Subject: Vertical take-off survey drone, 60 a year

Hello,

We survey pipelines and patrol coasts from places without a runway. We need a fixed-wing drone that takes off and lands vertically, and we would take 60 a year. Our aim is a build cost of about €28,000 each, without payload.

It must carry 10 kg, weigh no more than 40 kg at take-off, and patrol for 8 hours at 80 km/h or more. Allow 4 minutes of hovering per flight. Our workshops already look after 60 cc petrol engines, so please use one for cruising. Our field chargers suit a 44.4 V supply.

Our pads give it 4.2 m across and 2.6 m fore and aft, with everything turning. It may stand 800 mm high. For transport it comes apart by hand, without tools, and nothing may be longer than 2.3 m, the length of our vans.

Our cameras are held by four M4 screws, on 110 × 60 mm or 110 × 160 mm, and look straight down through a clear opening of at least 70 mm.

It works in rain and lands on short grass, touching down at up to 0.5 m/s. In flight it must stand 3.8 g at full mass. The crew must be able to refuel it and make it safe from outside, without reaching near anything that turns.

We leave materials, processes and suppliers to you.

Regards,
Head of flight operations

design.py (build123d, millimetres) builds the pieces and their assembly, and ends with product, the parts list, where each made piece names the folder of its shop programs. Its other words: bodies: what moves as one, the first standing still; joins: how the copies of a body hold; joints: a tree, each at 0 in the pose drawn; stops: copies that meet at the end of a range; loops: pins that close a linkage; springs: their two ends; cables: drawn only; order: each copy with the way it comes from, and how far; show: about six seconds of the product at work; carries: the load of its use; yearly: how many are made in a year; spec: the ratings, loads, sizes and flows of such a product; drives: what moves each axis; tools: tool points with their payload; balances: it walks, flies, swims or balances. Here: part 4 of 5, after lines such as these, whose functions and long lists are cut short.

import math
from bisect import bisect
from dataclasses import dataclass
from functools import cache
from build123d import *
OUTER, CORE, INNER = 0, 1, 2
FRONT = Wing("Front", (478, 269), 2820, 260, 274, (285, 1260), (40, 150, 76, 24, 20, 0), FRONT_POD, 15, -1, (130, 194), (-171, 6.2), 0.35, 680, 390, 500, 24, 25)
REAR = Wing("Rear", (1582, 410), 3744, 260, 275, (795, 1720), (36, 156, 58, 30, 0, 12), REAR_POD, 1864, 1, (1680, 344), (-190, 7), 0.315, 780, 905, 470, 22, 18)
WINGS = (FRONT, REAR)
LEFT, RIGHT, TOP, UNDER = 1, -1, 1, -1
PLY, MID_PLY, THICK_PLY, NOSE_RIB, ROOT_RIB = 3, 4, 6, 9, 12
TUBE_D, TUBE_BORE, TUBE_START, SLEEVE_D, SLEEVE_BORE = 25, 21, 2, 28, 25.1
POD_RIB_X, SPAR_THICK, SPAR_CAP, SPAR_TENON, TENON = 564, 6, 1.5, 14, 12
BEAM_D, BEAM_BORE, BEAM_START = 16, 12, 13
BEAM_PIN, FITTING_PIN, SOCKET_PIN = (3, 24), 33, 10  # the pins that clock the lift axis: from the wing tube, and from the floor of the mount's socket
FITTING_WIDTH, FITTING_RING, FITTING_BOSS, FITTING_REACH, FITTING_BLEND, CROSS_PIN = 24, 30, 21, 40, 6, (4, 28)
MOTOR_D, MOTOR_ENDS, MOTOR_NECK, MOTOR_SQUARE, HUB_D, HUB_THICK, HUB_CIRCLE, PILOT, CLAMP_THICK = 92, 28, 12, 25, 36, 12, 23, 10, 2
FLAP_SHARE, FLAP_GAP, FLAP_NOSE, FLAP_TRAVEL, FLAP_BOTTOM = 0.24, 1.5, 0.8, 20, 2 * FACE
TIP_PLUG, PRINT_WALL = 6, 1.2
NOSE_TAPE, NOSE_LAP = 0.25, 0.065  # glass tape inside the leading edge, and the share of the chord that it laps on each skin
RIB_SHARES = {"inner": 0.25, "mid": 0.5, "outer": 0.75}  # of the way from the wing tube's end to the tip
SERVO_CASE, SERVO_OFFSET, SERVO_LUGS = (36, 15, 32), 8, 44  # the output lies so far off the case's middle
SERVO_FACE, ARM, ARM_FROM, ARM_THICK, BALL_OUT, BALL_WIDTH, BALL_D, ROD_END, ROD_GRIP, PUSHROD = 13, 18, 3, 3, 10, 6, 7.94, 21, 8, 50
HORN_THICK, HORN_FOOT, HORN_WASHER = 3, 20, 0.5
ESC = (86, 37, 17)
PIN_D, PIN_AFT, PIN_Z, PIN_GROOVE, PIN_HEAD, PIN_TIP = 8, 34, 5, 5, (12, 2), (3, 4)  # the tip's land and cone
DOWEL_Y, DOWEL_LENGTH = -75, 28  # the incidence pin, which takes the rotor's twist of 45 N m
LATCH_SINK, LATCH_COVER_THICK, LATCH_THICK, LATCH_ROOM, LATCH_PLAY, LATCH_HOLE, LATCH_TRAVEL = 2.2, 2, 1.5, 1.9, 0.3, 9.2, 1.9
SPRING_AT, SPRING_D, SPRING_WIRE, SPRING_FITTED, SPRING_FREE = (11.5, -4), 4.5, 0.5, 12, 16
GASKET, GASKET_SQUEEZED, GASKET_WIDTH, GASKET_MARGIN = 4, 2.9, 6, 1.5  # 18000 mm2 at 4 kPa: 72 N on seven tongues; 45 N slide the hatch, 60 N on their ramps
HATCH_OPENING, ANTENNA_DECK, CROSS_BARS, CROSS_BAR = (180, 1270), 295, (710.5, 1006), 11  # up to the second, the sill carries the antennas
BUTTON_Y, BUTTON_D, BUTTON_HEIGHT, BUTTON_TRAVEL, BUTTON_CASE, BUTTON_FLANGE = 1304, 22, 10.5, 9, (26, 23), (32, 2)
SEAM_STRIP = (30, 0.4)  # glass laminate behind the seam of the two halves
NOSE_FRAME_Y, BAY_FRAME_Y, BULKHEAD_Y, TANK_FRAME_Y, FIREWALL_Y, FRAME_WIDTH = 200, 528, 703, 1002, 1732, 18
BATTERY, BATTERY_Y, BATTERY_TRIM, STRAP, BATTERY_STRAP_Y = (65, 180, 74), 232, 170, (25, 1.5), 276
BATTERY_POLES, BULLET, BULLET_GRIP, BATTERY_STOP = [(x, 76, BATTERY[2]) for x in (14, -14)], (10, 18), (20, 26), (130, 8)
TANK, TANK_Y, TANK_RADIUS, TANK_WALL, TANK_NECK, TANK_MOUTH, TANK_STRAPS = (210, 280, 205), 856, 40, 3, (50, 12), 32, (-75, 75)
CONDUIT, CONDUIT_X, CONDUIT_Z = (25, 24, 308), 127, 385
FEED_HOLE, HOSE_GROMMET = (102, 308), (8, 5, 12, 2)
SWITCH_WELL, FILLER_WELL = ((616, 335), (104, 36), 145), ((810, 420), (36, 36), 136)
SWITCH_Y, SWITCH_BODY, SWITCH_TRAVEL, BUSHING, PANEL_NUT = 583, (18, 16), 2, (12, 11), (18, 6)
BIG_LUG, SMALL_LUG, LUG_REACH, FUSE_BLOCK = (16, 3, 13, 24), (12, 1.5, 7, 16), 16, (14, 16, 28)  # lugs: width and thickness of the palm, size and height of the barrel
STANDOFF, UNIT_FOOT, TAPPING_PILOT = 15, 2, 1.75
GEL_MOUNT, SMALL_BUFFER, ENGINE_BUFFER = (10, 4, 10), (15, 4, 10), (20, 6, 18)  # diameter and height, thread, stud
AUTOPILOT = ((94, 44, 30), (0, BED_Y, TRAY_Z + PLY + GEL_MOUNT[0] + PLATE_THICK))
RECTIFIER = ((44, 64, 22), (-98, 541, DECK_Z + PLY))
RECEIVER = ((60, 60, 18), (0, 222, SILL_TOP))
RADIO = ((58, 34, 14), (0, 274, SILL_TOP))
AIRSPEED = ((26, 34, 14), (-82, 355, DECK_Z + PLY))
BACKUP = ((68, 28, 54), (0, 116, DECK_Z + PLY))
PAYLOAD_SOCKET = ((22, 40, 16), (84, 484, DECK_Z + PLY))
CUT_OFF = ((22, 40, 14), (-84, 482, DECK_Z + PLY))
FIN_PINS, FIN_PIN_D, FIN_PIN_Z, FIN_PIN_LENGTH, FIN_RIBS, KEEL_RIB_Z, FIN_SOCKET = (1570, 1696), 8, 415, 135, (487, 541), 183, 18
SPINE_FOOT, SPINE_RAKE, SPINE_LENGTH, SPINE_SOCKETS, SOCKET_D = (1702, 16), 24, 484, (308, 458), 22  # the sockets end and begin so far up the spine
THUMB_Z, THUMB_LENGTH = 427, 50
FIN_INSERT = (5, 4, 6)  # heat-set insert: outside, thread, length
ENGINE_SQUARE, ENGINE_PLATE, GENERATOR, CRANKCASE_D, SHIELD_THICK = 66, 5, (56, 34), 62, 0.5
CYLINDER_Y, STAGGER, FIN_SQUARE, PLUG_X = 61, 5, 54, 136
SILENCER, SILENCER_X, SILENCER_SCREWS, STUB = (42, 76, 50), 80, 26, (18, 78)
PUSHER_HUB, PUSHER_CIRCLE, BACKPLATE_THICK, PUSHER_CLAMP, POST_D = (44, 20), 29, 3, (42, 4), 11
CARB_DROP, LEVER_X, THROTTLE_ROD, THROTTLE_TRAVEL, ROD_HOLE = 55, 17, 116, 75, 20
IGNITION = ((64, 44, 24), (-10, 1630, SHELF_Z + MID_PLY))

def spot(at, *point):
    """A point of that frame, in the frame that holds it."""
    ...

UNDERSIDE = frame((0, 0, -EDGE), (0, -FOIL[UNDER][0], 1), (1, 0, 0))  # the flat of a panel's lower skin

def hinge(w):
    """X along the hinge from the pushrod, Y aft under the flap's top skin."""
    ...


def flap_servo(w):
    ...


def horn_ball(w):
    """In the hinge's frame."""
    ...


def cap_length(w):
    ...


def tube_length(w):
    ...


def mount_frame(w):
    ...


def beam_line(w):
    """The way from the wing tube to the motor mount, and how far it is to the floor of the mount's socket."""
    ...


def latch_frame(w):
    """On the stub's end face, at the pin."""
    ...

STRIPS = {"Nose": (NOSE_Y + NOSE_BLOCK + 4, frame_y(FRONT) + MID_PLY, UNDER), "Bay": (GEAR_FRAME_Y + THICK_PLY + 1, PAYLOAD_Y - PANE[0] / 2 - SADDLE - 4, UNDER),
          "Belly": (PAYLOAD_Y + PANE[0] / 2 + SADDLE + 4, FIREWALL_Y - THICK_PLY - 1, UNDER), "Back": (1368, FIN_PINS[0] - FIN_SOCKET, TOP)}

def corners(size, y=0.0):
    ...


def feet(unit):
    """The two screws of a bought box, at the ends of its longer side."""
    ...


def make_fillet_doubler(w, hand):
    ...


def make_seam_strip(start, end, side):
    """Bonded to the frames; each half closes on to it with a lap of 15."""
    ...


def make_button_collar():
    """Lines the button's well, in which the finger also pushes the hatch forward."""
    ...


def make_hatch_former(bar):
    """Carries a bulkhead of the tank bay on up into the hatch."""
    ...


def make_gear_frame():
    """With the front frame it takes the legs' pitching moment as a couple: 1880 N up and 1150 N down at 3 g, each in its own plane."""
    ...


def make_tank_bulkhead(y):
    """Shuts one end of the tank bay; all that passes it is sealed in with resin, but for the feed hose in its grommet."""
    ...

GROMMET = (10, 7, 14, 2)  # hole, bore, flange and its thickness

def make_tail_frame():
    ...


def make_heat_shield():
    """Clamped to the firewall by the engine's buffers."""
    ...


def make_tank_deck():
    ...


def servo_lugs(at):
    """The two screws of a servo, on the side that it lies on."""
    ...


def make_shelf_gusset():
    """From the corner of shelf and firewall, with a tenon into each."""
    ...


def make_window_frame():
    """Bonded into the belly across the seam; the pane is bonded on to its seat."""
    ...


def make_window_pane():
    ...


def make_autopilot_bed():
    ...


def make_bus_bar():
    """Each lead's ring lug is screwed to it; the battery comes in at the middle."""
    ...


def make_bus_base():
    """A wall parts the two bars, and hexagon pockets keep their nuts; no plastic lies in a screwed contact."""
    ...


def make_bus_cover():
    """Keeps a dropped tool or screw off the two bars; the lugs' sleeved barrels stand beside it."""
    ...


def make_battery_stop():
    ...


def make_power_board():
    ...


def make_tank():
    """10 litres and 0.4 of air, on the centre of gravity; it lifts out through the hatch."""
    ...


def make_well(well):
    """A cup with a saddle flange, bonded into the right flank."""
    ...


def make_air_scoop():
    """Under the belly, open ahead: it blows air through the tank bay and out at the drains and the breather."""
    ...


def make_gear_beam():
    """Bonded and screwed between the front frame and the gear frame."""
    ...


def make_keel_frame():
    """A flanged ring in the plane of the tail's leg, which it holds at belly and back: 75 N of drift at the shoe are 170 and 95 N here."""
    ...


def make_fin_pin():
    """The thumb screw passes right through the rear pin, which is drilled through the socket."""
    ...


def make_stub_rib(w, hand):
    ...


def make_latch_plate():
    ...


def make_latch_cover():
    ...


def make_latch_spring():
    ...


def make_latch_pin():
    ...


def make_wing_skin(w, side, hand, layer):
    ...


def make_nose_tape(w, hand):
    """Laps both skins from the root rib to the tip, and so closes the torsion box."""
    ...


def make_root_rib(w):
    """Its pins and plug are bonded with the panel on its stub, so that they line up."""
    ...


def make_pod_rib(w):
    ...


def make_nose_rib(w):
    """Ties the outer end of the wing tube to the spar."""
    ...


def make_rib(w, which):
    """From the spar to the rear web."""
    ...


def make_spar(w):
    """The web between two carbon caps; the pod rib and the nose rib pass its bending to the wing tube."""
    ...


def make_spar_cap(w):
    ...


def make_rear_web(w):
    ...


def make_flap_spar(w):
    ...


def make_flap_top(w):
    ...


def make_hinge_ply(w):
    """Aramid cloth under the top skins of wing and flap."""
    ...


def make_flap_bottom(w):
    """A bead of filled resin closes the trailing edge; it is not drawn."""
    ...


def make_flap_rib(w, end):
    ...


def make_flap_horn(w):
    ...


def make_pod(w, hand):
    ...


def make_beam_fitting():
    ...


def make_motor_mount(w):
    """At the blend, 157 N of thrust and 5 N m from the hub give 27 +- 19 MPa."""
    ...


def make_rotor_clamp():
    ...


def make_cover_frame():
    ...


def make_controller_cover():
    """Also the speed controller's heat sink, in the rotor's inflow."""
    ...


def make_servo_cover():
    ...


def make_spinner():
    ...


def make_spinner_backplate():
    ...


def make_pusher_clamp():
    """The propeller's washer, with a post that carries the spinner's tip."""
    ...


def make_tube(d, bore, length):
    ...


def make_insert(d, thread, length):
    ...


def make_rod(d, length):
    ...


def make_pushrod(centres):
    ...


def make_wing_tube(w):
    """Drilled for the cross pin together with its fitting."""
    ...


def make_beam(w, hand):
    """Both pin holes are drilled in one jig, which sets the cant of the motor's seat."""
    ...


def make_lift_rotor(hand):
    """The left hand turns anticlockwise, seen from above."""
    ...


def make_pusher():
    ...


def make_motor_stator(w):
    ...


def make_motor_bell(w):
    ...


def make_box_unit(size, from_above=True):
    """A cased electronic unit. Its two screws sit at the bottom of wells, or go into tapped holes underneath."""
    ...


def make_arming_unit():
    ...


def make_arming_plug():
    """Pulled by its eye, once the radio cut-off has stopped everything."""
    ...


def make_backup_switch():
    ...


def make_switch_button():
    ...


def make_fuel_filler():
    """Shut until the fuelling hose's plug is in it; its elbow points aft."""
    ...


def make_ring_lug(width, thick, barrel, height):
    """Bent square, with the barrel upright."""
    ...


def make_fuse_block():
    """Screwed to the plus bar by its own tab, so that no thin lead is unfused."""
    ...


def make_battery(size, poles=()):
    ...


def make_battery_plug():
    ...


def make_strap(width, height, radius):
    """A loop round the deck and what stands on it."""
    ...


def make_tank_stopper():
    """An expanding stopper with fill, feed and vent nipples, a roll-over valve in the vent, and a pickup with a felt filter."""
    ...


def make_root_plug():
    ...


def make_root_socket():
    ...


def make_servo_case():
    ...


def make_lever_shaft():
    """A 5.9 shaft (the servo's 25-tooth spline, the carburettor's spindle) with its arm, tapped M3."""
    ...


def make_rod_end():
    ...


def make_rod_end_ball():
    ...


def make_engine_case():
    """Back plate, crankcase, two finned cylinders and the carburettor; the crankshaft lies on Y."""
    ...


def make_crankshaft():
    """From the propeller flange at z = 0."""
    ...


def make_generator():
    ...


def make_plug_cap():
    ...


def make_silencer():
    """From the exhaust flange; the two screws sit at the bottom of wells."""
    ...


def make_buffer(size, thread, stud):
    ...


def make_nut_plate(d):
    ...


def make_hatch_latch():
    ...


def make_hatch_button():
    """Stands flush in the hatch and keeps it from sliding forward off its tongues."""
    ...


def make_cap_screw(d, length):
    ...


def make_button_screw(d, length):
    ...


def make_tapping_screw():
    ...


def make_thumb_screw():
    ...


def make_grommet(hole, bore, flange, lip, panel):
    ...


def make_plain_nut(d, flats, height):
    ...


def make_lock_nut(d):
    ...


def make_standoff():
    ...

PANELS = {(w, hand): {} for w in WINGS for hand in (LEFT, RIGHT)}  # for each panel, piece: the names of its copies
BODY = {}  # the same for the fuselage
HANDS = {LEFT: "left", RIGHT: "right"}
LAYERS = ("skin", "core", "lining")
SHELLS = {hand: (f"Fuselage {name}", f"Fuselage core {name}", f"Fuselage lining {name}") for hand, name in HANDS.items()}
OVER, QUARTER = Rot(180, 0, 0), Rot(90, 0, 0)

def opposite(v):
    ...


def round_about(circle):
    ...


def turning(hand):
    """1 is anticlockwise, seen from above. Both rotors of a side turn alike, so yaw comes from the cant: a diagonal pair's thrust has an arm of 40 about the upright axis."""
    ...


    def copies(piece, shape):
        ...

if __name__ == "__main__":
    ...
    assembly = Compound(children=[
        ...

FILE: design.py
        *copies("Gear beam", make_gear_beam()),  # Gear beam
        *copies("Autopilot bed", make_autopilot_bed()),  # Autopilot bed
        *copies("Bus bar", make_bus_bar()),  # Bus bar
        *copies("Power board", make_power_board()),  # Power board
        *copies("Tank", make_tank()),  # Tank
        *copies("Latch plate", make_latch_plate()),  # Latch plate
        *copies("Latch cover", make_latch_cover()),  # Latch cover
        *copies("Latch spring", make_latch_spring()),  # Latch spring
        *copies("Latch pin", make_latch_pin()),  # Latch pin
        *copies("Beam fitting", make_beam_fitting()),  # Beam fitting
        *copies("Rotor clamp", make_rotor_clamp()),  # Rotor clamp
        *copies("Cover frame", make_cover_frame()),  # Cover frame
        *copies("Controller cover", make_controller_cover()),  # Controller cover
        *copies("Servo cover", make_servo_cover()),  # Servo cover
        *copies("Spinner", make_spinner()),  # Spinner
        *copies("Spinner backplate", make_spinner_backplate()),  # Spinner backplate
        *copies("Pusher clamp", make_pusher_clamp()),  # Pusher clamp
        *copies("Front stub rib left", make_stub_rib(FRONT, LEFT)),  # Front stub rib left
        *copies("Front fillet doubler left", make_fillet_doubler(FRONT, LEFT)),  # Front fillet doubler left
        *copies("Front pod left", make_pod(FRONT, LEFT)),  # Front pod left
        *copies("Front top skin left", make_wing_skin(FRONT, TOP, LEFT, OUTER)),  # Front top skin left
        *copies("Front top core left", make_wing_skin(FRONT, TOP, LEFT, CORE)),  # Front top core left
        *copies("Front top lining left", make_wing_skin(FRONT, TOP, LEFT, INNER)),  # Front top lining left
        *copies("Front lower skin left", make_wing_skin(FRONT, UNDER, LEFT, OUTER)),  # Front lower skin left
        *copies("Front lower core left", make_wing_skin(FRONT, UNDER, LEFT, CORE)),  # Front lower core left
        *copies("Front lower lining left", make_wing_skin(FRONT, UNDER, LEFT, INNER)),  # Front lower lining left
        *copies("Front stub rib right", make_stub_rib(FRONT, RIGHT)),  # Front stub rib right
        *copies("Front fillet doubler right", make_fillet_doubler(FRONT, RIGHT)),  # Front fillet doubler right
        *copies("Front pod right", make_pod(FRONT, RIGHT)),  # Front pod right
        *copies("Front top skin right", make_wing_skin(FRONT, TOP, RIGHT, OUTER)),  # Front top skin right
        *copies("Front top core right", make_wing_skin(FRONT, TOP, RIGHT, CORE)),  # Front top core right
        *copies("Front top lining right", make_wing_skin(FRONT, TOP, RIGHT, INNER)),  # Front top lining right
        *copies("Front lower skin right", make_wing_skin(FRONT, UNDER, RIGHT, OUTER)),  # Front lower skin right
        *copies("Front lower core right", make_wing_skin(FRONT, UNDER, RIGHT, CORE)),  # Front lower core right
        *copies("Front lower lining right", make_wing_skin(FRONT, UNDER, RIGHT, INNER)),  # Front lower lining right
        *copies("Front pod rib", make_pod_rib(FRONT)),  # Front pod rib
        *copies("Front nose rib", make_nose_rib(FRONT)),  # Front nose rib
        *copies("Front inner rib", make_rib(FRONT, "inner")),  # Front inner rib
        *copies("Front mid rib", make_rib(FRONT, "mid")),  # Front mid rib
        *copies("Front outer rib", make_rib(FRONT, "outer")),  # Front outer rib
        *copies("Front spar", make_spar(FRONT)),  # Front spar
        *copies("Front flap spar", make_flap_spar(FRONT)),  # Front flap spar
        *copies("Front flap top", make_flap_top(FRONT)),  # Front flap top
        *copies("Front flap bottom", make_flap_bottom(FRONT)),  # Front flap bottom
        *copies("Front hinge ply", make_hinge_ply(FRONT)),  # Front hinge ply
        *copies("Front root rib", make_root_rib(FRONT)),  # Front root rib
        *copies("Front hinge web", make_rear_web(FRONT)),  # Front hinge web
        *copies("Front inner flap rib", make_flap_rib(FRONT, 0)),  # Front inner flap rib
        *copies("Front outer flap rib", make_flap_rib(FRONT, 1)),  # Front outer flap rib
        *copies("Front flap horn", make_flap_horn(FRONT)),  # Front flap horn
        *copies("Front motor mount", make_motor_mount(FRONT)),  # Front motor mount
        *copies("Rear stub rib left", make_stub_rib(REAR, LEFT)),  # Rear stub rib left
        *copies("Rear fillet doubler left", make_fillet_doubler(REAR, LEFT)),  # Rear fillet doubler left
        *copies("Rear pod left", make_pod(REAR, LEFT)),  # Rear pod left
        *copies("Rear top skin left", make_wing_skin(REAR, TOP, LEFT, OUTER)),  # Rear top skin left
        *copies("Rear top core left", make_wing_skin(REAR, TOP, LEFT, CORE)),  # Rear top core left
        *copies("Rear top lining left", make_wing_skin(REAR, TOP, LEFT, INNER)),  # Rear top lining left
        *copies("Rear lower skin left", make_wing_skin(REAR, UNDER, LEFT, OUTER)),  # Rear lower skin left
        *copies("Rear lower core left", make_wing_skin(REAR, UNDER, LEFT, CORE)),  # Rear lower core left
        *copies("Rear lower lining left", make_wing_skin(REAR, UNDER, LEFT, INNER)),  # Rear lower lining left
        *copies("Rear stub rib right", make_stub_rib(REAR, RIGHT)),  # Rear stub rib right
        *copies("Rear fillet doubler right", make_fillet_doubler(REAR, RIGHT)),  # Rear fillet doubler right
        *copies("Rear pod right", make_pod(REAR, RIGHT)),  # Rear pod right
        *copies("Rear top skin right", make_wing_skin(REAR, TOP, RIGHT, OUTER)),  # Rear top skin right
        *copies("Rear top core right", make_wing_skin(REAR, TOP, RIGHT, CORE)),  # Rear top core right
        *copies("Rear top lining right", make_wing_skin(REAR, TOP, RIGHT, INNER)),  # Rear top lining right
        *copies("Rear lower skin right", make_wing_skin(REAR, UNDER, RIGHT, OUTER)),  # Rear lower skin right
        *copies("Rear lower core right", make_wing_skin(REAR, UNDER, RIGHT, CORE)),  # Rear lower core right
        *copies("Rear lower lining right", make_wing_skin(REAR, UNDER, RIGHT, INNER)),  # Rear lower lining right
        *copies("Rear pod rib", make_pod_rib(REAR)),  # Rear pod rib
        *copies("Rear nose rib", make_nose_rib(REAR)),  # Rear nose rib
        *copies("Rear inner rib", make_rib(REAR, "inner")),  # Rear inner rib
        *copies("Rear mid rib", make_rib(REAR, "mid")),  # Rear mid rib
        *copies("Rear outer rib", make_rib(REAR, "outer")),  # Rear outer rib
        *copies("Rear spar", make_spar(REAR)),  # Rear spar
        *copies("Rear flap spar", make_flap_spar(REAR)),  # Rear flap spar
        *copies("Rear flap top", make_flap_top(REAR)),  # Rear flap top
        *copies("Rear flap bottom", make_flap_bottom(REAR)),  # Rear flap bottom
        *copies("Rear hinge ply", make_hinge_ply(REAR)),  # Rear hinge ply
        *copies("Rear root rib", make_root_rib(REAR)),  # Rear root rib
        *copies("Rear hinge web", make_rear_web(REAR)),  # Rear hinge web
        *copies("Rear inner flap rib", make_flap_rib(REAR, 0)),  # Rear inner flap rib
        *copies("Rear outer flap rib", make_flap_rib(REAR, 1)),  # Rear outer flap rib
        *copies("Rear flap horn", make_flap_horn(REAR)),  # Rear flap horn
        *copies("Rear motor mount", make_motor_mount(REAR)),  # Rear motor mount
        *copies("Heat shield", make_heat_shield()),  # Heat shield
        *copies("Tail frame", make_tail_frame()),  # Tail frame
        *copies("Keel spine", make_tube(BEAM_D, BEAM_BORE, SPINE_LENGTH)),  # Keel spine
        *copies("Battery stop", make_battery_stop()),  # Battery stop
        *copies("Bus cover", make_bus_cover()),  # Bus cover
        *copies("Button collar", make_button_collar()),  # Button collar
        *copies("Gear frame", make_gear_frame()),  # Gear frame
        *copies("Tank bulkhead", make_tank_bulkhead(BULKHEAD_Y)),  # Tank bulkhead
        *copies("Tank deck", make_tank_deck()),  # Tank deck
        *copies("Front hatch former", make_hatch_former(CROSS_BARS[0])),  # Front hatch former
        *copies("Rear hatch former", make_hatch_former(CROSS_BARS[1])),  # Rear hatch former
        *copies("Shelf gusset", make_shelf_gusset()),  # Shelf gusset
        *copies("Keel frame", make_keel_frame()),  # Keel frame
        *copies("Switch well", make_well(SWITCH_WELL)),  # Switch well
        *copies("Filler well", make_well(FILLER_WELL)),  # Filler well
        *copies("Air scoop", make_air_scoop()),  # Air scoop
        *copies("Window frame", make_window_frame()),  # Window frame
        *copies("Window pane", make_window_pane()),  # Window pane
        *copies("Bus base", make_bus_base()),  # Bus base
        *copies("Nose strip", make_seam_strip(*STRIPS["Nose"])),  # Nose strip
        *copies("Bay strip", make_seam_strip(*STRIPS["Bay"])),  # Bay strip
        *copies("Belly strip", make_seam_strip(*STRIPS["Belly"])),  # Belly strip
        *copies("Back strip", make_seam_strip(*STRIPS["Back"])),  # Back strip
        *copies("Front nose tape left", make_nose_tape(FRONT, LEFT)),  # Front nose tape left
        *copies("Front nose tape right", make_nose_tape(FRONT, RIGHT)),  # Front nose tape right
        *copies("Rear nose tape left", make_nose_tape(REAR, LEFT)),  # Rear nose tape left
        *copies("Rear nose tape right", make_nose_tape(REAR, RIGHT)),  # Rear nose tape right
        *copies("Conduit", make_tube(*CONDUIT)),  # Conduit
        *copies("Front sleeve", make_tube(SLEEVE_D, SLEEVE_BORE, 2 * FRONT.root - 2)),  # Front sleeve
        *copies("Rear sleeve", make_tube(SLEEVE_D, SLEEVE_BORE, 2 * REAR.root - 2)),  # Rear sleeve
        *copies("Front beam left", make_beam(FRONT, LEFT)),  # Front beam left
        *copies("Front beam right", make_beam(FRONT, RIGHT)),  # Front beam right
        *copies("Rear beam left", make_beam(REAR, LEFT)),  # Rear beam left
        *copies("Rear beam right", make_beam(REAR, RIGHT)),  # Rear beam right
        *copies("Front wing tube", make_wing_tube(FRONT)),  # Front wing tube
        *copies("Front spar cap", make_spar_cap(FRONT)),  # Front spar cap
        *copies("Rear wing tube", make_wing_tube(REAR)),  # Rear wing tube
        *copies("Rear spar cap", make_spar_cap(REAR)),  # Rear spar cap
        *copies("Incidence pin", make_rod(PIN_D, DOWEL_LENGTH)),  # Incidence pin
        *copies("Cross pin", make_rod(*CROSS_PIN)),  # Cross pin
        *copies("Beam pin", make_rod(*BEAM_PIN)),  # Beam pin
        *copies("Fin pin", make_fin_pin()),  # Fin pin
        *copies("Thumb screw", make_thumb_screw()),  # Thumb screw
        *copies("Fin insert", make_insert(*FIN_INSERT)),  # Fin insert
        *copies("Anticlockwise rotor", make_lift_rotor(LEFT)),  # Anticlockwise rotor
        *copies("Clockwise rotor", make_lift_rotor(RIGHT)),  # Clockwise rotor
        *copies("Pusher", make_pusher()),  # Pusher
        *copies("Front motor stator", make_motor_stator(FRONT)),  # Front motor stator
        *copies("Rear motor stator", make_motor_stator(REAR)),  # Rear motor stator
        *copies("Front motor bell", make_motor_bell(FRONT)),  # Front motor bell
        *copies("Rear motor bell", make_motor_bell(REAR)),  # Rear motor bell
        *copies("Speed controller", make_box_unit(ESC, False)),  # Speed controller
        *copies("Autopilot", make_box_unit(AUTOPILOT[0])),  # Autopilot
        *copies("Arming unit", make_arming_unit()),  # Arming unit
        *copies("Arming plug", make_arming_plug()),  # Arming plug
        *copies("Backup switch", make_backup_switch()),  # Backup switch
        *copies("Switch button", make_switch_button()),  # Switch button
        *copies("Fuel filler", make_fuel_filler()),  # Fuel filler
        *copies("Panel nut", make_plain_nut(BUSHING[0], *PANEL_NUT)),  # Panel nut
        *copies("Payload socket", make_box_unit(PAYLOAD_SOCKET[0])),  # Payload socket
        *copies("Cut-off receiver", make_box_unit(CUT_OFF[0])),  # Cut-off receiver
        *copies("Battery lug", make_ring_lug(*BIG_LUG)),  # Battery lug
        *copies("Ring lug", make_ring_lug(*SMALL_LUG)),  # Ring lug
        *copies("Fuse block", make_fuse_block()),  # Fuse block
        *copies("Generator controller", make_box_unit(RECTIFIER[0])),  # Generator controller
        *copies("Satellite receiver", make_box_unit(RECEIVER[0])),  # Satellite receiver
        *copies("Airspeed sensor", make_box_unit(AIRSPEED[0])),  # Airspeed sensor
        *copies("Radio", make_box_unit(RADIO[0])),  # Radio
        *copies("Backup battery", make_battery(BACKUP[0])),  # Backup battery
        *copies("Ignition box", make_box_unit(IGNITION[0])),  # Ignition box
        *copies("Lift battery", make_battery(BATTERY, BATTERY_POLES)),  # Lift battery
        *copies("Battery strap", make_strap(2 * BATTERY[0] + 1, BATTERY[2], 4)),  # Battery strap
        *copies("Tank strap", make_strap(TANK[0], TANK[2], TANK_RADIUS)),  # Tank strap

        *copies("Tank stopper", make_tank_stopper()),  # Tank stopper
        *copies("Root plug", make_root_plug()),  # Root plug
        *copies("Root socket", make_root_socket()),  # Root socket
        *copies("Servo case", make_servo_case()),  # Servo case
        *copies("Servo output", make_lever_shaft()),  # Servo output
        *copies("Rod end", make_rod_end()),  # Rod end
        *copies("Rod end ball", make_rod_end_ball()),  # Rod end ball
        *copies("Jam nut", make_plain_nut(3, 5.5, 2.4)),  # Jam nut
        *copies("Grommet", make_grommet(*GROMMET, THICK_PLY + SHIELD_THICK)),  # Grommet
        *copies("Hose grommet", make_grommet(*HOSE_GROMMET, PLY)),  # Hose grommet
        *copies("Flap rod", make_pushrod(PUSHROD)),  # Flap rod
        *copies("Throttle rod", make_pushrod(THROTTLE_ROD)),  # Throttle rod
        *copies("Engine", make_engine_case()),  # Engine
        *copies("Crankshaft", make_crankshaft()),  # Crankshaft
        *copies("Throttle lever", make_lever_shaft()),  # Throttle lever
        *copies("Generator", make_generator()),  # Generator
        *copies("Spark plug", make_plug_cap()),  # Spark plug
        *copies("Silencer", make_silencer()),  # Silencer
        *copies("Engine buffer", make_buffer(*ENGINE_BUFFER)),  # Engine buffer
        *copies("Small buffer", make_buffer(*SMALL_BUFFER)),  # Small buffer
        *copies("Gel mount", make_buffer(*GEL_MOUNT)),  # Gel mount
        *copies("Hatch latch", make_hatch_latch()),  # Hatch latch
        *copies("Hatch button", make_hatch_button()),  # Hatch button
        *copies("Standoff", make_standoff()),  # Standoff
        *copies("Motor screw", make_cap_screw(4, 12)),  # Motor screw
        *copies("Rotor screw", make_cap_screw(3, 20)),  # Rotor screw
        *copies("Link screw", make_cap_screw(3, 10)),  # Link screw
        *copies("Pusher screw", make_cap_screw(5, 40)),  # Pusher screw
        *copies("Silencer screw", make_cap_screw(5, 16)),  # Silencer screw
        *copies("Firewall screw", make_cap_screw(4, 20)),  # Firewall screw
        *copies("Tail nut plate", make_nut_plate(4)),  # Tail nut plate
        *copies("Payload nut plate", make_nut_plate(4)),  # Payload nut plate
        *copies("Nut plate", make_nut_plate(3)),  # Nut plate
        *copies("Battery plug", make_battery_plug()),  # Battery plug
        *copies("Backup strap", make_strap(BACKUP[0][0], BACKUP[0][2], 4)),  # Backup strap
        *copies("Gear screw", make_cap_screw(5, 14)),  # Gear screw
        *copies("Cover screw", make_button_screw(3, 4)),  # Cover screw
        *copies("Unit screw", make_button_screw(3, 6)),  # Unit screw
        *copies("Board screw", make_button_screw(3, 8)),  # Board screw
        *copies("Tray screw", make_button_screw(3, 10)),  # Tray screw
        *copies("Spinner screw", make_button_screw(4, 10)),  # Spinner screw
        *copies("Leg screw", make_button_screw(6, 16)),  # Leg screw
        *copies("Latch screw", make_tapping_screw()),  # Latch screw
        *copies("Bar screw", make_tapping_screw()),  # Bar screw
        *copies("Bus screw", make_button_screw(6, 16)),  # Bus screw
        *copies("Bus nut", make_lock_nut(6)),  # Bus nut
        *copies("Small nut", make_lock_nut(4)),  # Small nut
        *copies("Engine nut", make_lock_nut(6)),  # Engine nut
        *copies("Horn washer", make_tube(7, 3.2, HORN_WASHER)),  # Horn washer
        *copies("Small washer", make_tube(9, 4.3, 0.8)),  # Small washer
        *copies("Gear washer", make_tube(10, 5.3, 1)),  # Gear washer
        *copies("Engine washer", make_tube(12, 6.4, 1.6)),  # Engine washer
    ])


# ---------------------------------------------------------------- pieces
def made(material, finish, *names, **more):
    return {name: {"folder": name.lower().replace(" ", "_"), "material": material, "finish": finish, **more} for name in names}


def bought(name, material, finish, grams, threads=(), **more):
    return {"bought": name, "material": material, "finish": finish, "grams": grams, **({"threads": list(threads)} if threads else {}), **more}


def tapped(d, depth, *mouths, male=False):
    """Threads that run from each mouth along its -Z."""
    return [{"male": male, "d": d, "pitch": {3: 0.5, 4: 0.7, 5: 0.8, 6: 1, 8: 1.25, 12: 1}[d], "from": list(at.position), "to": list(spot(at, 0, 0, -depth))} for at in mouths]


def tapped_unit(name, finish, grams, size):
    return bought(name, "aluminium", finish, grams, tapped(3, 7, *(Pos(*p) * OVER for p in feet((size, (0, 0, 0))))))


def nut_plate(d, grams):
    return bought(f"bond-on nut plate M{d}, self-locking", "stainless steel", "stainless steel", grams, tapped(d, d + 2, OVER))


def carbon_tube(d, bore, length):
    return bought(f"carbon fibre tube {d} x {bore} x {length}, roll-wrapped", "carbon fibre", "black", round(CARBON * math.pi / 4 * (d * d - bore * bore) * length))


def buffer(size, thread, stud, grams, grade="55 Shore A"):
    threads = tapped(thread, stud, Location(), Pos(0, 0, size) * OVER, male=True)
    return bought(f"vibration buffer mount {size} x {size} M{thread}, two studs {stud} mm, {grade}", "zinc steel", "black", grams, threads)


def glass_strip(kind, width, thick, length):
    return bought(f"{kind} {width} x {thick} x {round(length)}", "glass fibre", "white plastic", round(GLASS * width * thick * length))


def each(*patterns):
    return list(dict.fromkeys(p.format(w=w.name, h=h) for p in patterns for w in WINGS for h in HANDS.values()))


WHITE = "white paint"  # two-pack polyurethane, which keeps the sun off the epoxy
CARBON, GLASS = 1.55e-3, 1.8e-3  # g/mm3
MOTORS = {w: f"brushless outrunner motor 83{w.stack}, 120 KV, 44.4 V 80 A" for w in WINGS}
ENGINE = "petrol engine 60 cc, two-stroke opposed twin, 4.5 kW, with 300 W starter-generator"
SERVO = "hobby servo 15 mm, digital, steel gears, sealed, 7.4 V 2.4 A, 2.4 N m"
ROD_EYE = "female rod end M3, right-hand, bore 3, 2.4 kN"
HATCH_CATCH = f"sprung push-button latch, {BUTTON_D} mm button, {BUTTON_TRAVEL} mm travel"
ARMING_SWITCH = "two-pole anti-spark arming switch 60 V 350 A with latching pull-out plug, remote-off input for both poles, slow 250 A fuse and Hall current sensor"
PUSH_SWITCH = "sealed latching push switch M12, 12 V 15 A"
BUSHING_THREAD = tapped(*BUSHING, OVER, male=True)
PIECES = {
    # Carbon twill at 45 degrees (glass in the hatch) on rigid PMI foam, laminated in epoxy. The resin is listed as the glue between the layers
    **made("fabric", WHITE, "Hatch", *each("Fuselage {h}", "Fin {h}", "Keel {h}", "{w} top skin {h}", "{w} lower skin {h}", "{w} flap top", "{w} flap bottom")),
    **made("foam", "white foam", "Hatch core", "Keel root rib", *each("Fuselage core {h}", "{w} top core {h}", "{w} lower core {h}")),
    **made("fabric", "black fabric", *each("Fuselage lining {h}", "{w} fillet doubler {h}", "{w} top lining {h}", "{w} lower lining {h}")),
    **made("fabric", "white fabric", "Hatch lining"),
    **made("PA12", WHITE, "Nose block", "Tank vent", "Switch well", "Filler well", "Air scoop", *each("Wing tip {h}", "{w} pod {h}")),
    **made("PA12", "white plastic", "Wear shoe", "Fin socket", "Button collar", "Keel frame", "Window frame", "Bus base", *each("{w} stub rib {h}")),
    **made("plywood", "plywood", "Hatch sill", "Hatch frame", "Hatch tongue", "Front frame", "Bay frame", "Tank frame", "Rear frame", "Firewall", "Sleeve cheek", "Longeron", "Deck", "Avionics tray", "Nose tray",
           "Nose frame", "Tail frame", "Gear frame", "Tank bulkhead", "Tank deck", "Tank longeron", "Tray rail", "Battery stop", "Engine shelf", "Shelf gusset", "Payload plate", "Keel rib", "Lower fin rib", "Upper fin rib",
           *each("{w} hatch former", "{w} root rib", "{w} pod rib", "{w} nose rib", "{w} inner rib", "{w} mid rib", "{w} outer rib", "{w} spar", "{w} hinge web",
                 "{w} flap spar", "{w} inner flap rib", "{w} outer flap rib")),
    **made("fabric", "white fabric", *each("{w} hinge ply")),  # aramid, its edges sealed in resin
    **made("acrylic", "clear", "Window pane"),
    **made("aluminium 7075-T6", "#b4b4b4 paint", *each("Leg {h}")),
    **made("aluminium 6061-T6", "black anodised", "Beam fitting", "Rotor clamp", "Spinner backplate", "Pusher clamp", *each("{w} motor mount")),
    **made("aluminium 6061-T6", "aluminium", "Pitot port", "Gear beam", "Heat shield", "Autopilot bed", "Cover frame", "Latch cover", *each("{w} flap horn")),
    **made("aluminium 6061-T6", WHITE, "Controller cover", "Servo cover"),
    **made("aluminium 3003-H14", "black anodised", "Spinner"),
    **made("stainless steel 304", "stainless steel", "Latch plate"),
    **made("stainless spring steel 301", "stainless steel", "Latch spring"),
    **made("stainless steel 303", "stainless steel", "Latch pin"),
    **made("PC V0", "clear", "Bus cover"),
    **made("copper", "copper", "Bus bar"),
    **made("FR4", "green", "Power board"),
    **made("HDPE", "white plastic", "Tank"),
    **{f"{w.name} sleeve": carbon_tube(SLEEVE_D, SLEEVE_BORE, 2 * w.root - 2) for w in WINGS},
    **{f"{w.name} beam {h}": carbon_tube(BEAM_D, BEAM_BORE, beam_line(w)[1] - BEAM_START) for w in WINGS for h in HANDS.values()},
    **{f"{w.name} wing tube": carbon_tube(TUBE_D, TUBE_BORE, tube_length(w)) for w in WINGS},
    **{f"{w.name} spar cap": bought(f"pultruded carbon fibre strip {SPAR_THICK} x {SPAR_CAP} x {cap_length(w)}", "carbon fibre", "black", round(CARBON * SPAR_THICK * SPAR_CAP * cap_length(w))) for w in WINGS},
    "Keel spine": carbon_tube(BEAM_D, BEAM_BORE, SPINE_LENGTH),
    **{f"{name} strip": glass_strip("glass-epoxy laminate strip", *SEAM_STRIP, end - start) for name, (start, end, _) in STRIPS.items()},
    **{f"{w.name} nose tape {h}": glass_strip("glass tape, laid in epoxy,", 40, NOSE_TAPE, w.end - w.root - ROOT_RIB - TIP_PLUG) for w in WINGS for h in HANDS.values()},
    "Conduit": bought("glass fibre tube {} x {} x {}".format(*CONDUIT), "glass fibre", "white plastic", 21),
    "Hatch gasket": bought(f"self-adhesive sealing strip {GASKET_WIDTH} x {GASKET}, soft semi-closed-cell NBR foam with a slip skin, 4 kPa at 28%, 3 m", "foam", "light grey foam", 7),
    "Fin pin": bought(f"carbon fibre rod {FIN_PIN_D} x {FIN_PIN_LENGTH}", "carbon fibre", "black", 10),
    "Anticlockwise rotor": bought("carbon propeller 29 x 9.5 inch, CCW", "carbon fibre", "black plastic", 95),
    "Clockwise rotor": bought("carbon propeller 29 x 9.5 inch, CW", "carbon fibre", "black plastic", 95),
    "Pusher": bought("carbon pusher propeller 23 x 12 inch", "carbon fibre", "black plastic", 130),
    **{f"{w.name} motor stator": bought(MOTORS[w], "aluminium, copper on silicon steel", "black anodised", 92 + 16 * w.stack, tapped(4, 7, *(Pos(*p) for p in corners((MOTOR_SQUARE, MOTOR_SQUARE))))) for w in WINGS},
    **{f"{w.name} motor bell": bought(MOTORS[w], "aluminium and steel", "black anodised", 66 + 8 * w.stack, tapped(3, 7, *(Pos(0, 0, -w.motor_height) * at * OVER for at in round_about(HUB_CIRCLE)))) for w in WINGS},
    "Speed controller": tapped_unit("brushless speed controller 14S 80 A, 120 A peak, potted", "black anodised", 85, ESC),
    "Autopilot": bought("autopilot with three inertial units and compass, 5 V 3 W", "aluminium", "orange anodised", 75),
    "Arming unit": bought(ARMING_SWITCH, "PA6-GF30 V0", "black plastic", 150),
    "Arming plug": bought(ARMING_SWITCH, "PA6-GF30 V0", "red plastic", 45),
    "Backup switch": bought(PUSH_SWITCH, "PA6-GF30 V0", "black plastic", 9, BUSHING_THREAD),
    "Switch button": bought(PUSH_SWITCH, "acetal (POM)", "black plastic", 1),
    "Fuel filler": bought("dry-break fuel filler coupling, bulkhead M12, elbow with 5 mm barb, FKM seals", "aluminium", "aluminium", 12, BUSHING_THREAD),
    "Payload socket": bought("payload socket in its case, keyed, 60 V 5 A and 6 data pins", "PA6", "black plastic", 12),
    "Cut-off receiver": bought("coded radio cut-off receiver 868 MHz, -105 dBm, with built-in antenna and two-button 10 mW sender", "ABS", "black plastic", 15),
    "Battery lug": bought("crimp ring terminal 35 mm2, M6, bent 90 degrees, sleeved", "copper", "tin", 18),
    "Ring lug": bought("crimp ring terminal 6 mm2, M6, bent 90 degrees, sleeved", "copper", "tin", 4),
    "Fuse block": bought("bolt-on fuse block 58 V, mini blade fuses 15 A, 7.5 A and 5 A", "PA6-GF30 V0", "black plastic", 14),
    "Generator controller": bought("starter-generator controller 50 V 300 W, with 15 A fuse", "aluminium", "blue anodised", 90),
    "Satellite receiver": bought("RTK satellite receiver with antenna, 5 V 1 W", "ASA", "black plastic", 55),
    "Airspeed sensor": bought("airspeed sensor, 5 V 0.1 W", "ABS", "black plastic", 12),
    "Radio": bought("telemetry and control radio 900 MHz with built-in antenna, 5 V 4 W", "PC-ABS", "grey plastic", 35),
    "Backup battery": bought("lithium iron phosphate battery 2S 6.6 V 2.5 Ah, with balancer, 15 A protection and thermistor", "lithium-ion", "blue plastic", 165),
    "Ignition box": bought("twin-cylinder ignition unit 7.4 V 1 A", "aluminium", "aluminium", 150),
    "Nut plate": nut_plate(3, 1),
    "Tail nut plate": nut_plate(4, 2),
    "Payload nut plate": nut_plate(4, 2),
    "Battery plug": bought("single-pole lamella plug 10 mm, 350 A continuous, for 35 mm2, in a polarised housing", "PA6", "black plastic", 30),
    "Backup strap": bought("hook-and-loop strap 25 x 350", "webbing", "black fabric", 8, flexible=True),
    "Lift battery": bought("lithium polymer battery 6S 22.2 V 16 Ah 25C, with protection and thermistor", "lithium polymer", "dark grey plastic", 1900),
    "Battery strap": bought("hook-and-loop strap 25 x 500", "webbing", "black fabric", 12, flexible=True),
    "Tank strap": bought("hook-and-loop strap 25 x 900", "webbing", "black fabric", 20, flexible=True),
    "Grommet": bought("push-in rubber grommet for a 10 mm hole, bore 7, flange 14", "rubber FKM", "black rubber", 1),
    "Hose grommet": bought("push-in rubber grommet for an 8 mm hole, bore 5, flange 12", "rubber FKM", "black rubber", 0.5),
    "Tank stopper": bought("fuel tank stopper 32 mm with fill nipple, roll-over vent valve and filtered pickup", "rubber NBR", "black rubber", 50),
    "Root plug": bought("wing connector plug, 2 x 90 A and 5 signal pins, keyed", "PA6", "yellow plastic", 12),
    "Root socket": bought("wing connector socket, 2 x 90 A and 5 signal pins, keyed", "PA6", "yellow plastic", 12),
    "Servo case": bought(SERVO, "aluminium", "black anodised", 42, tapped(3, SERVO_CASE[1], *servo_lugs(Location()))),
    "Servo output": bought(SERVO, "aluminium", "aluminium", 4, tapped(3, 4, Pos(ARM, 0, BALL_OUT - BALL_WIDTH / 2))),
    "Rod end": bought(ROD_EYE, "zinc steel", "zinc steel", 4.5, tapped(3, 10, Pos(0, 0, -ROD_END) * OVER)),
    "Rod end ball": bought(ROD_EYE, "bearing steel", "chrome", 1.5),
    "Engine": bought(ENGINE, "aluminium", "#77797b paint", 1180,
                     tapped(5, 12, *(Pos(h * SILENCER_X, CYLINDER_Y + h * STAGGER + i * SILENCER_SCREWS / 2, -FIN_SQUARE / 2 - 2) * OVER for h in HANDS for i in (-1, 1)))),
    "Crankshaft": bought(ENGINE, "steel", "steel", 320, tapped(5, 15, *round_about(PUSHER_CIRCLE))),
    "Throttle lever": bought(ENGINE, "steel", "zinc steel", 6, tapped(3, 4, Pos(ARM, 0, BALL_OUT - BALL_WIDTH / 2))),
    "Generator": bought(ENGINE, "aluminium and steel", "black anodised", 260),
    "Spark plug": bought(ENGINE, "steel", "steel", 20),
    "Silencer": bought("silencer for a 60 cc twin", "aluminium", "#8c8e90 paint", 95),
    "Engine buffer": buffer(*ENGINE_BUFFER, 20),
    "Small buffer": buffer(*SMALL_BUFFER, 7.6),
    "Gel mount": buffer(*GEL_MOUNT, 3.5, "silicone gel, 1 N/mm"),  # 0.11 kg on four: 30 Hz, half the rotors' speed in hover
    "Hatch latch": bought(HATCH_CATCH, "PA6", "white plastic", 7),
    "Hatch button": bought(HATCH_CATCH, "acetal (POM)", "white plastic", 5),
    "Standoff": bought(f"hexagon standoff M3 x {STANDOFF}, female-female, 5.5 across flats, nylon", "PA6", "black plastic", 0.3, tapped(3, STANDOFF, OVER)),
    "Thumb screw": bought(f"knurled thumb screw M4 x {THUMB_LENGTH}, with collar and locking patch, head 16 x 9.5", "stainless steel", "stainless steel", 8, tapped(4, THUMB_LENGTH, Location(), male=True)),
    **{name: {"bought": size, "finish": "blackened steel"} for name, size in {"Motor screw": "ISO4762 M4x12", "Rotor screw": "ISO4762 M3x20", "Spinner screw": "ISO7380 M4x10"}.items()},
    **{name: {"bought": size, "finish": "stainless steel"} for name, size in {"Cross pin": "ISO2338 4x28", "Beam pin": "ISO2338 3x24", "Panel nut": "ISO4035 M12x1", "Incidence pin": "ISO2338 8x28"}.items()},
    **{name: {"bought": size} for name, size in {
        "Link screw": "ISO4762 M3x10", "Pusher screw": "ISO4762 M5x40", "Silencer screw": "ISO4762 M5x16", "Firewall screw": "ISO4762 M4x20", "Gear screw": "ISO4762 M5x14",
        "Cover screw": "ISO7380 M3x4", "Unit screw": "ISO7380 M3x6", "Board screw": "ISO7380 M3x8", "Tray screw": "ISO7380 M3x10",
        "Leg screw": "ISO7380 M6x16", "Latch screw": "TAPPING 2.2x9.5", "Small nut": "ISO10511 M4", "Engine nut": "ISO7040 M6", "Bus screw": "ISO7380 M6x16", "Bus nut": "ISO7040 M6", "Bar screw": "TAPPING 2.2x9.5",
        "Horn washer": "ISO7089 M3", "Small washer": "ISO7089 M4", "Gear washer": "ISO7089 M5", "Engine washer": "ISO7089 M6", "Fin insert": "INSERT M4x6",
        "Jam nut": "ISO4032 M3", "Flap rod": f"ROD M3x{PUSHROD - 2 * (ROD_END - ROD_GRIP)}", "Throttle rod": f"ROD M3x{THROTTLE_ROD - 2 * (ROD_END - ROD_GRIP)}"}.items()},
}

# ---------------------------------------------------------------- what moves, what is joined, and in what order
# Every screw in tapped metal goes in with medium thread locker, which is not listed as a join
bodies, joints, loops, drives, springs, stops, joins = {"airframe": []}, [], [], [], [], [], []
ABOVE, BELOW, AHEAD, BEHIND, PORT, STARBOARD = (0, 0, 1), (0, 0, -1), (0, -1, 0), (0, 1, 0), (1, 0, 0), (-1, 0, 0)


def joint(name, kind, moving, at, axis, on="airframe", **more):
    bodies[name] = moving
    joints.append({"name": name, "type": kind, "on": on, "moves": name, "at": list(at), "axis": list(axis), **more})


def join(firsts, seconds, how="glue"):
    joins.extend([a, b, how] for a in firsts for b in seconds)


def put(names, way=None, travel=40, **more):
    return {"put": list(names), **({"from": list(way), "travel": travel} if way else {}), **more}


def group(name, steps, way=None, travel=40, **more):
    return [{"group": name, "steps": steps}, put([f"@{name}"], way, travel, **more)]


def lay_up(shell, way, travel=40, inlays=()):
    """Joins a sandwich's layers; gives the steps that lay them into the mould."""
    join([shell[CORE]], [shell[OUTER], shell[INNER]])
    return [put([shell[OUTER]]), *(put([piece], way, travel) for piece in (*inlays, shell[CORE], shell[INNER]))]


def picker(where):
    return lambda *pieces: [name for piece in pieces for name in where[piece]]


def pushrod_drive(name, get, servo, axis, balls, swing, ratio):
    """The servo, its arm and the rod that drive the joint of that name; gives the steps that build the rod."""
    rod, nuts, ends, eyes = get("Throttle rod" if name == "throttle" else "Flap rod"), get("Jam nut"), get("Rod end"), get("Rod end ball")
    joint(f"{name} servo", "hinge", [*get("Servo output"), eyes[0], get("Link screw")[0]], servo, axis, range=[-swing, swing])
    joint(f"{name} rod", "hinge", rod + nuts + ends, balls[0], axis, on=f"{name} servo", range=[-swing - 6, swing + 6])
    loops.append({"between": [f"{name} rod", name], "type": "ball", "at": list(balls[1]), "axis": list(axis)})
    drives.append({"joint": name, "by": get("Servo case", "Servo output"), "rated": round(0.8 * ratio, 1), "peak": round(2.4 * ratio, 1), "speed": round(400 / ratio), "brake": False})
    along = (balls[1] - balls[0]).normalized()
    return [put(rod), put(nuts[:1], -along, 12), put(nuts[1:], along, 12), put([ends[0], eyes[0]], -along, 12), put([ends[1], eyes[1]], along, 12)]


body = picker(BODY)


def build_panel(w, hand):
    """Lists a panel's joints and joins; gives the steps for its stub, for the panel and for its rotor."""
    get, name = picker(PANELS[w, hand]), f"{w.name.lower()} {HANDS[hand]}"
    side = lambda v: Vector(v) if hand == LEFT else opposite(Vector(v))
    point = lambda at, *p: side(spot(w.place * at, *p))
    way = lambda at, *p: point(at, *p) - point(at, 0, 0, 0)
    flap, servo, latch = hinge(w), flap_servo(w), latch_frame(w)
    out, up, beam = side(PORT), way(Location(), 0, 0, 1), side(beam_line(w)[0])
    inside, over, along, shaft = way(UNDERSIDE, 0, 0, 1), way(flap, 0, 0, 1), way(flap, 1, 0, 0), way(servo, 0, 0, 1)
    lift = side(Plane(mount_frame(w)).z_dir)

    joint(f"{name} rotor", "hinge", get("motor bell", "rotor", "Rotor clamp", "Rotor screw"), side(mount_frame(w).position), lift * turning(hand))
    drives.append({"joint": f"{name} rotor", "by": get("motor stator", "motor bell"), "rated": round(3.5 * w.stack / 18, 1), "peak": 6.3, "speed": 27600, "brake": False})
    flap_frame = get("flap spar", "inner flap rib", "outer flap rib", "flap horn")
    joint(f"{name} flap", "hinge", [*flap_frame, *get("flap top", "flap bottom", "Horn washer"), get("Rod end ball")[1], get("Link screw")[1]], point(flap, 0, 0, 0), along * hand,
          range=[-FLAP_TRAVEL, FLAP_TRAVEL], flexes=get("hinge ply")[0])
    bodies[f"{name} flap"] += get("hinge ply")
    rod = pushrod_drive(f"{name} flap", get, point(servo, 0, 0, 0), shaft * hand, [point(servo, x, -ARM, BALL_OUT) for x in (0, PUSHROD)], 36, horn_ball(w).length / ARM)
    joint(f"{name} latch", "slide", get("Latch plate"), point(latch, 0, 0, -LATCH_SINK - LATCH_COVER_THICK), up, range=[0, LATCH_TRAVEL])
    ends = [point(latch, SPRING_AT[0], SPRING_AT[1] + z, -LATCH_SINK - LATCH_COVER_THICK - LATCH_ROOM / 2) for z in (SPRING_FITTED, 0)]
    springs.append({"copy": get("Latch spring")[0], "from": ["airframe", list(ends[0])], "to": [f"{name} latch", list(ends[1])]})
    stops.extend({"joint": f"{name} latch", "at": at, "between": get("Latch plate", "stub rib")} for at in (0, LATCH_TRAVEL))

    join(get("stub rib"), body(f"Fuselage {HANDS[hand]}", f"{w.name} sleeve") + get("Root socket"))
    join(get("fillet doubler"), body(SHELLS[hand][OUTER], SHELLS[hand][CORE]))
    join(get("wing tube"), get("root rib", "pod rib", "nose rib", "Beam fitting"))
    join(get("Beam fitting"), get("Cross pin", "beam"))
    join(get("beam"), get("motor mount", "Beam pin"))
    for pin, socket in zip(get("Beam pin"), get("Beam fitting", "motor mount")):
        join([pin], [socket])
    join(get("root rib"), get("Latch pin", "Incidence pin", "Root plug"))
    join(get("spar"), get("nose rib", "pod rib", "spar cap") + get("Beam fitting") * (w is REAR))
    ribs, (top, lower) = get(*(f"{which} rib" for which in RIB_SHARES)), (get(*(f"{face} {layer}" for layer in LAYERS)) for face in ("top", "lower"))
    for cap, shell in zip(get("spar cap"), (top, lower)):
        join([shell[INNER]], [cap, *ribs, *get("root rib", "pod rib", "nose rib", "Wing tip")])
        join([shell[OUTER]], get("nose tape", "pod"))
    join(get("lower skin"), get("top skin", "Cover frame", "hinge web"))
    join(get("hinge ply"), get("top skin", "hinge web", "flap top") + flap_frame)
    join(get("flap bottom"), flap_frame)

    root = [put(get("Root socket"), out), put(get("Latch plate"), out), put(get("Latch spring"), out), put(get("Latch cover"), out), put(get("Latch screw"), out)]
    screws, units = get("Cover screw"), get("Unit screw")
    steps = [
        put(get("wing tube")), put(get("Beam fitting"), out, 190), put(get("Cross pin"), beam.cross(Vector(PORT))),
        put(get("nose rib"), out, 20), *group(f"{name} spar", [put(get("spar")), put(get("spar cap")[:1], up), put(get("spar cap")[1:], -up)], way(Location(), 0, 1, 0)),
        put(get("pod rib"), -out, POD_RIB_X + 20), put(get("nose tape"), way(Location(), 0, -1, 0), 20), put(get("beam"), beam), put(get("Beam pin")[:1], out, 26),
        put(get("root rib"), -out, w.root + 20), put(get("Latch pin", "Incidence pin", "Root plug"), out),
        *group(f"{name} lower shell", lay_up(lower, up), -up, 60), put(get("Cover frame"), inside), put(get("hinge web"), over), put(ribs, up),
        *group(f"{name} flap", [put(get("flap top")), put(get("hinge ply"), -over), put(get("flap spar"), -over), put(flap_frame[1:], -over), put(get("flap bottom"), -over)], over),
        *group(f"{name} top shell", lay_up(top, -up), up), put(get("Wing tip"), out), put(get("motor mount"), beam), put(get("Beam pin")[1:], side(Plane(mount_frame(w)).x_dir * -w.way), 26),
        put(get("pod"), path=[list(beam * 260)] if w is FRONT else [[0, 100, -12.8], [0, 160, 0]]),
        *group(f"{name} controller", [put(get("Controller cover")), put(get("Speed controller"), inside), put(units[2:], -inside)], -inside), put(screws[4:], -inside),
        *group(f"{name} servo", [put(get("Servo cover")), put(get("Servo case", "Servo output"), inside), put(units[:2], -inside)], -inside), put(screws[:4], -inside),
        put(get("Horn washer"), along, 10), *group(f"{name} rod", rod, shaft, 20), put(get("Link screw")[:1], shaft, 15), put(get("Link screw")[1:], along, 15),
        put(get("motor stator", "motor bell"), -lift, 60), put(get("Motor screw"), lift),
    ]
    wing = group(f"{name} wing", steps, out, w.root + 20, aside={get("Latch plate")[0]: list(up * LATCH_TRAVEL)})
    return root, wing, [put(get(piece), -lift) for piece in ("rotor", "Rotor clamp", "Rotor screw")]
